We sell glass size-exclusion columns for liquid chromatography, and customers must connect them to instruments plumbed in steel capillary.
We need a small in-line adapter that takes the instrument's fitting at one end and the column's at the other.

1. Instrument side: a 1/16 in (1.59 mm) steel capillary with a 0.25 mm bore, a male 10-32 UNF screw and a steel ferrule with a 40° included cone. The ferrule's nose is 2.0 mm across, and the screw's tip ends 3 to 4 mm behind it.
2. Capillaries are swapped with the instrument's own ports, so the tube must stop 3.2 to 3.4 mm past the seated ferrule's nose.
3. Column side: a 1/8 in (3.18 mm) polymer tube with a male 1/4-28 UNF screw and a reverse ferrule up to 5.2 mm across, which seals on its flat end. The screw's tip ends 1 to 2 mm from that sealing face.
4. The steel fitting is tightened with a spanner, to 2 N·m at most. The column fitting is tightened by fingers, to about 0.35 N·m. Laboratories have 5/16, 3/8 and 1/2 in spanners to hold the adapter.
5. Our columns work at 20 bar, but the adapter is to be rated at 69 bar. It must itself bear three times its rating without yielding.
6. The passage between the two tube ends holds no more than 0.5 µL, so that peaks stay sharp.
7. It hangs from its tubes for weeks: 15 g and 25 mm long at most.
8. It carries buffers of pH 2 to 8 with up to 0.5 M salt, and is flushed with 70% ethanol. Without its fittings it must stand an autoclave at 121 °C for 20 minutes.
9. We expect to buy 2,000 a year, at no more than 5 dollars each, ready to bag.

The designer's answer:

**What loads a part that never moves**

The adapter is two sockets with a hole between them. Pressure is the small load. At 69 bar the capillary is pushed out with 6.9 N/mm² × 1.98 mm² = 14 N.

The spanner is the large load. With a friction factor of 0.25, 2 N·m on the 10-32 screw gives a thrust of 2,000 / (0.25 × 4.83) = 1,660 N. The finger-tight screw gives 350 / (0.25 × 6.35) = 220 N. The steel fitting therefore settles the material and the thickness of metal between the ports. The 0.5 µL limit settles the hole.

**One body or a chain of fittings**

| Choice | Option | Result |
|---|---|---|
| Layout | Two unions and a link tube | Two coned ports back to back take 2 × 11.4 = 22.8 mm before the second union begins, so the chain passes 25 mm. It also adds two joints that can leak. |
| | **One body, ports back to back** | 11.4 + 1.15 + 6.5 = 19.05 mm, with no joint of its own |
| Material | PEEK | Stands the liquids and the autoclave, but the 10-32 thread sees 73 MPa in shear and PEEK bears about 55 |
| | 303 stainless | Turns more easily, but its sulphide inclusions start pits in salt |
| | **316 stainless, cold-drawn** | Yields at 310 MPa, about 179 MPa in shear, and resists salt better than 303 |
| Width across flats | 5/16 in | Leaves 0.67 mm of wall outside the widest bore, where collet and spanner squeeze |
| | 1/2 in | About 18.5 g, over the 15 g limit |
| | **3/8 in** | 1.46 mm of wall and about 9 g |
| Outside | Round bar with milled flats | Adds a milling operation to a 5 dollar part |
| | **Stock hexagon bar** | The flats come with the bar |

**The coned port: the ferrule must stop the screw**

The cone has the ferrule's own 40°. It begins 5.9 mm below the face at 3.6 mm diameter and narrows to the 1.65 mm pilot. A 2.0 mm nose seats at 5.9 + (3.6 − 2.0) / 2 / tan 20° = 8.1 mm. The pilot's floor is 11.4 mm down, so the tube stands 3.3 mm past the nose, in the middle of the range asked for. The pilot leaves 0.03 mm all round the capillary, which centres it.

With the ferrule seated, the screw's tip is 4.1 to 5.1 mm down. Full thread ends at 5.0 mm. A relief of 5.0 mm diameter then runs to 5.9 mm, so the screw keeps at least 0.8 mm of free travel and its thrust goes into the ferrule.

I draw both threads as plain bores at their major diameters. The holes drilled for them are 4.1 and 5.5 mm. The 5.6 mm countersink uses up 0.75 mm of the 10-32 thread. At the shallowest tip this leaves (4.1 − 0.75) / 0.794 = 4.2 turns. Half the cylinder at the 4.31 mm pitch diameter carries the shear: 1,660 / (π × 4.31 × 3.35 / 2) = 73 MPa, or 0.41 of yield.

**The flat port: a floor the screw can reach**

The reverse ferrule needs a flat, smooth floor with no drill point. The floor lies 6.5 mm down and is 6.6 mm across, which takes the 5.2 mm ferrule.

The screw's tip may end only 1 mm from this floor. A tap with a lead of 1.5 pitches would leave the last 1.36 mm part-cut, and the screw would jam there before it squeezed the ferrule. So the thread stops at 5.1 mm, and a 6.6 mm relief clears the screw from there to the floor.

With the tip 2 mm off the floor, (4.5 − 0.65) / 0.907 = 4.2 turns engage. A port only 5.5 mm deep would leave 3.1.

**The web and its hole**

The web between the ports is 1.15 mm thick and has a 0.5 mm bore.

- **Thickness.** Part of the steel screw's thrust passes through the gripped tube onto the pilot's floor. I estimate 660 N at most, still to be tested. Shear round the tube is 660 / (π × 1.59 × 1.15) = 115 MPa, 0.64 of yield. A 0.7 mm web would see 189 MPa and yield.
- **Bore.** It holds π/4 × 0.5² × 1.15 = 0.23 µL. A 1 mm bore would hold 0.90 µL and miss the limit. A 0.25 mm bore would match the capillary exactly, but any offset between the two ports would then cover part of the passage. At 0.5 mm there is 0.125 mm to spare on each side, less the tube's 0.03 mm of play. The hole is also only 2.3 diameters deep, which is kind to a small drill.

**Making 2,000 a year from bar**

A mould for metal injection moulding, at perhaps 10,000 dollars, would add 5 dollars to each part in the first year. That is the whole price, and the threads and seats would still need cutting. Turning from bar needs no special tooling.

| Piece | Count | Material | Process | What it asks of the shape |
|---|---|---|---|---|
| Body | 1 | 316 stainless, cold-drawn hexagon | Saw, turn in two chuckings, tumble, wash and passivate | Stock size across flats; each port complete in one chucking; a relief behind each thread |

Thread, cone and pilot are cut in one chucking, so the ferrule, screw and tube share an axis. The cone ends 8.6 mm down, and its tool must pass the 4.1 mm core hole. The tool is therefore slender and needs light finishing cuts. I ask for 0.8 µm Ra on the cone and the flat floor.

The threads are single-pointed into their reliefs. The end chamfers, at 30° from the face, start at 9.3 mm diameter and take off the points of the hexagon at each end. Passivation adds no thickness, so the threads keep their size. Tumbling media must be cleared from both ports.

**Fitting it**

Only bar stock is bought in, and nothing is assembled. The shop gauges both threads and the depth of the tube stop, inspects both seats, blows through the bore and bags the part.

In the laboratory the steel joint is made first, while the adapter is free to be held by a spanner. The finger-tight joint follows, then a flush, and the column is connected last.

**Check against the brief**

| Need | Verdict |
|---|---|
| 1. Capillary fitting | Met: 40° cone, 4.2 turns or more, screw free by 0.8 mm or more |
| 2. Tube stop 3.2 to 3.4 mm past the nose | Met at nominal size, 3.3 mm; to be gauged, since a cone 0.05 mm too wide takes away 0.07 mm |
| 3. Column fitting | Met: 6.6 mm floor, 4.2 turns or more |
| 4. Tightening | Thread met, 0.41 of yield; web and finger-tight seal to be tested; 3/8 in spanner fits |
| 5. Three times 69 bar | Met: mean hoop stress 20.7 × 6.6 / (2 × 1.46) = 47 MPa, even if liquid fills the flat port |
| 6. Passage of 0.5 µL at most | Met with the tube on its stop, 0.23 µL. A capillary already set at 3.2 mm gives 0.44 µL at nominal depth but 0.65 µL if the stop lies at 3.4 mm, so the depth is to be gauged to 3.32 mm past the nose at most, which gives 0.48 µL |
| 7. 15 g, 25 mm | Met: 1.15 cm³ × 8.0 g/cm³ = about 9 g; 19.05 mm |
| 8. Liquids and autoclave | Ethanol and autoclave met by the choice of 316; weeks in 0.5 M salt at pH 2 to be tested, as the still liquid round the capillary invites crevice corrosion |
| 9. 5 dollars | Not costed, and a shop's quote for 2,000 is needed before release; served by stock hexagon, one piece, two chuckings and no special tooling |

**Weak spots I accept, and one left open**

- Under the estimated 660 N, the tube's end bears on the pilot floor with about 370 MPa, above the bar's yield. It may leave a print. The surrounding steel supports it, but this belongs in the tightening test.
- An overtightened steel ferrule spoils the cone for good.
- The stop suits a 2.0 mm nose. With a 2.3 mm nose the tube must stand out 3.7 mm, so a capillary already crimped at 3.3 mm leaves a mixing pocket. One crimped at 3.4 mm meets the stop 0.1 mm before its 2.0 mm nose seats, and its seal is to be tested. That one I don't accept but leave open: the buyer must still say whether such capillaries may be shortened or given a new ferrule.
- About 0.74 µL of still liquid sits round the capillary ahead of the ferrule, outside the swept passage.
- Bleach and hydrochloric acid pit 316 and must be kept away.
- Polymer ferrules and the column set their own, lower temperature limits in use.

design.py (build123d, millimetres) builds the pieces and their assembly, and ends with product, the parts list, where each made piece names the folder of its shop programs. Its other words: bodies: what moves as one, the first standing still; order: each copy with the way it comes from, and how far; yearly: how many are made in a year; spec: the ratings, loads, sizes and flows of such a product.

FILE: design.py
"""Hex column adapter for liquid chromatography: 10-32 coned port to 1/4-28 flat-bottomed port."""
from math import cos, radians, tan

from build123d import *

INCH = 25.4
MATERIAL = "stainless steel 316"  # cold-drawn, yield 310 MPa or more

# Cold-drawn hexagon, for a 3/8 in spanner
FLATS = 3 / 8 * INCH
CORNER_R = 0.6  # as the bar is drawn
LENGTH = 3 / 4 * INCH
FACE_D = 9.3
CHAMFER_ANGLE = 30  # from the end face
SINK_ANGLE = 90

# 10-32 UNF-2B coned port, for a compression screw and cone ferrule on 1/16 in tube
CONED_THREAD_D = 4.83
CONED_PITCH = 0.794
CONED_SINK_D = 5.6  # runs down to the core hole; the plain thread takes its inner half
CONED_CORE_D = 4.1
CONED_THREAD_DEPTH = 5
CONED_RELIEF_D = 5  # ends the thread, so that the screw runs free down to the seat
SEAT_DEPTH = 5.9  # where the ferrule's cone begins
SEAT_D = 3.6  # at its mouth
CONE_ANGLE = 40  # included
PILOT_D = 1.65  # centres the tube
PILOT_DEPTH = 11.4  # the tube's stop, 3.3 past a seated ferrule's nose of diameter 2

# 1/4-28 UNF-2B flat-bottomed port, for a screw and reverse ferrule on 1/8 in tube
FLAT_THREAD_D = 6.35
FLAT_PITCH = 0.907
FLAT_SINK_D = 6.8
FLAT_CORE_D = 5.5
FLAT_THREAD_DEPTH = 5.1
FLAT_RELIEF_D = 6.6  # ends the thread, so that the screw runs free down to the floor
FLOOR_DEPTH = 6.5  # the face that the ferrule seals on

BORE_D = 0.5  # through the web between the ports

CORNERS = (FLATS - 2 * CORNER_R) / cos(radians(30)) + 2 * CORNER_R
CHAMFER_SLOPE = tan(radians(CHAMFER_ANGLE))
CONE_SLOPE = tan(radians(CONE_ANGLE / 2))
CONE_LENGTH = (SEAT_D - PILOT_D) / 2 / CONE_SLOPE
WEB = LENGTH - PILOT_DEPTH - FLOOR_DEPTH
AXIS_HEIGHT = FLATS / 2

# In use
RATED_BAR = 69
CONED_FREE, CONED_TIGHT = 4.5 * 360, 5 * 360  # degrees until the ferrule touches, and until it seals
FLAT_FREE, FLAT_TIGHT = 4.5 * 360, 5 * 360


def make_body():
    """Axis along z: the flat port opens at z = 0, the coned port at z = LENGTH."""
    with BuildPart() as body:
        with BuildSketch() as bar:
            RegularPolygon(FLATS / 2, 6, major_radius=False)
            fillet(bar.vertices(), CORNER_R)
        extrude(amount=LENGTH)

        # Turned chamfers at both ends
        drop = (FLATS - FACE_D / 2) * CHAMFER_SLOPE
        with BuildSketch(Plane.XZ):
            Polygon((FACE_D / 2, 0), (FLATS, 0), (FLATS, drop), align=None)
            Polygon((FACE_D / 2, LENGTH), (FLATS, LENGTH - drop), (FLATS, LENGTH), align=None)
        revolve(axis=Axis.Z, mode=Mode.SUBTRACT)

        # Coned port: thread, pilot, thread relief and ferrule seat
        with Locations(Plane.XY.offset(LENGTH)):
            CounterSinkHole(CONED_THREAD_D / 2, CONED_SINK_D / 2, CONED_THREAD_DEPTH, SINK_ANGLE)
            Hole(PILOT_D / 2, PILOT_DEPTH)
        with BuildSketch(Plane.XY.offset(LENGTH - SEAT_DEPTH)):
            Circle(CONED_RELIEF_D / 2)
        extrude(amount=SEAT_DEPTH - CONED_THREAD_DEPTH, mode=Mode.SUBTRACT)
        with Locations((0, 0, LENGTH - SEAT_DEPTH - CONE_LENGTH / 2)):
            Cone(PILOT_D / 2, SEAT_D / 2, CONE_LENGTH, mode=Mode.SUBTRACT)

        # Flat port: thread, bore through the web, and thread relief down to the sealing floor
        with Locations(Plane.YX):
            CounterSinkHole(FLAT_THREAD_D / 2, FLAT_SINK_D / 2, FLAT_THREAD_DEPTH, SINK_ANGLE)
            Hole(BORE_D / 2)
        with BuildSketch(Plane.XY.offset(FLAT_THREAD_DEPTH)):
            Circle(FLAT_RELIEF_D / 2)
        extrude(amount=FLOOR_DEPTH - FLAT_THREAD_DEPTH, mode=Mode.SUBTRACT)
    return body.part


def act(name, mate, x, by, curve, source):
    """One thing done with a mate from outside at the mouth x, while the other hand holds the hexagon."""
    return {"act": name, "mate": mate, "from": curve[0][0], "to": curve[-1][0], "at": [x, 0, AXIS_HEIGHT],
            "hold": "Body-1", "by": by, "curve": curve, "source": source}


if __name__ == "__main__":
    assembly = Compound(children=[
        Location((-LENGTH / 2, 0, AXIS_HEIGHT)) * Location(Plane.YZ) * make_body(),  # Body-1
    ])

product = {
    "name": "Hex column adapter, 10-32 coned to 1/4-28 flat",
    "yearly": 2000,
    "pieces": {"Body": {"folder": "body", "material": MATERIAL, "finish": "stainless steel", "threads": [
        {"male": False, "d": CONED_THREAD_D, "pitch": CONED_PITCH, "from": [0, 0, LENGTH], "to": [0, 0, LENGTH - CONED_THREAD_DEPTH]},
        {"male": False, "d": FLAT_THREAD_D, "pitch": FLAT_PITCH, "from": [0, 0, 0], "to": [0, 0, FLAT_THREAD_DEPTH]}]}},
    "bodies": {"adapter": ["Body-1"]},
    "order": [{"put": ["Body-1"]}],
    "spec": {
        "size": [LENGTH, CORNERS, FLATS],
        "grams": 9,
        "mates": [["Body-1", "10-32 port"], ["Body-1", "1/4-28 port"]],
        "wetted": ["Body-1"],
        "meets": ["water", "ethanol", "autoclave"],
        "range_c": [4, 121],  # of the steel body, at its full pressure too; ferrules and columns have limits of their own
        "bar": RATED_BAR,
        "loads": [{"in": "Body-1", "bar": RATED_BAR}],
        # In use the ferrules keep both threads dry; the passage is given from mouth to mouth
        "flows": [{"of": "water", "bar": RATED_BAR, "bore": BORE_D,
                   "in": [LENGTH / 2 - 1, 0, AXIS_HEIGHT], "out": [1 - LENGTH / 2, 0, AXIS_HEIGHT]}],
        # The hand grips the screw or tube, which is other ware; "at" is the mouth of its port
        "acts": [
            {"act": "lift", "from": 0, "to": 50, "grip": "Body-1", "at": [0, 0, AXIS_HEIGHT],
             "by": ["weight"], "curve": [[0, 0.09], [50, 0.09]], "source": "worked"},
            act("push capillary home", "1/16 in steel capillary", LENGTH / 2, ["tube in the pilot", "tube stop"],
                [[0, 0], [SEAT_DEPTH + CONE_LENGTH, 0.2], [PILOT_DEPTH - 0.1, 0.4], [PILOT_DEPTH, 3]], "estimated"),
            act("tighten steel compression screw with a spanner", "10-32 fitting", LENGTH / 2, ["thread friction", "steel ferrule wedged in the cone"],
                [[0, 5], [CONED_FREE, 20], [CONED_FREE + 90, 900], [CONED_TIGHT, 1500]], "column maker's half turn, usual torque"),
            act("push column tube home", "1/8 in polymer tube", -LENGTH / 2, ["reverse ferrule on the floor"],
                [[0, 0], [FLOOR_DEPTH - 0.1, 0.2], [FLOOR_DEPTH, 2]], "estimated"),
            act("fitting nut", "1/4-28 fitting", -LENGTH / 2, ["thread friction", "reverse ferrule squeezed on the floor"],
                [[0, 5], [FLAT_FREE, 15], [FLAT_FREE + 90, 130], [FLAT_TIGHT, 350]], "usual finger-tight torque"),
            act("undo fitting nut", "1/4-28 fitting", -LENGTH / 2, ["thread friction", "springback of the reverse ferrule"],
                [[FLAT_TIGHT, 220], [FLAT_FREE + 90, 70], [FLAT_FREE, 15], [0, 5]], "estimated"),
            act("pull column tube out", "1/8 in polymer tube", -LENGTH / 2, ["ferrule sticking to the floor"],
                [[FLOOR_DEPTH, 1], [FLOOR_DEPTH - 0.2, 0.2], [0, 0]], "estimated"),
            act("undo steel compression screw with a spanner", "10-32 fitting", LENGTH / 2, ["thread friction under preload"],
                [[CONED_TIGHT, 1000], [CONED_TIGHT - 45, 20], [0, 5]], "estimated"),
            act("pull capillary out", "1/16 in steel capillary", LENGTH / 2, ["ferrule sticking in the cone", "tube in the pilot"],
                [[PILOT_DEPTH, 5], [PILOT_DEPTH - 0.2, 0.4], [SEAT_DEPTH + CONE_LENGTH, 0.2], [0, 0]], "estimated"),
        ],
    },
}
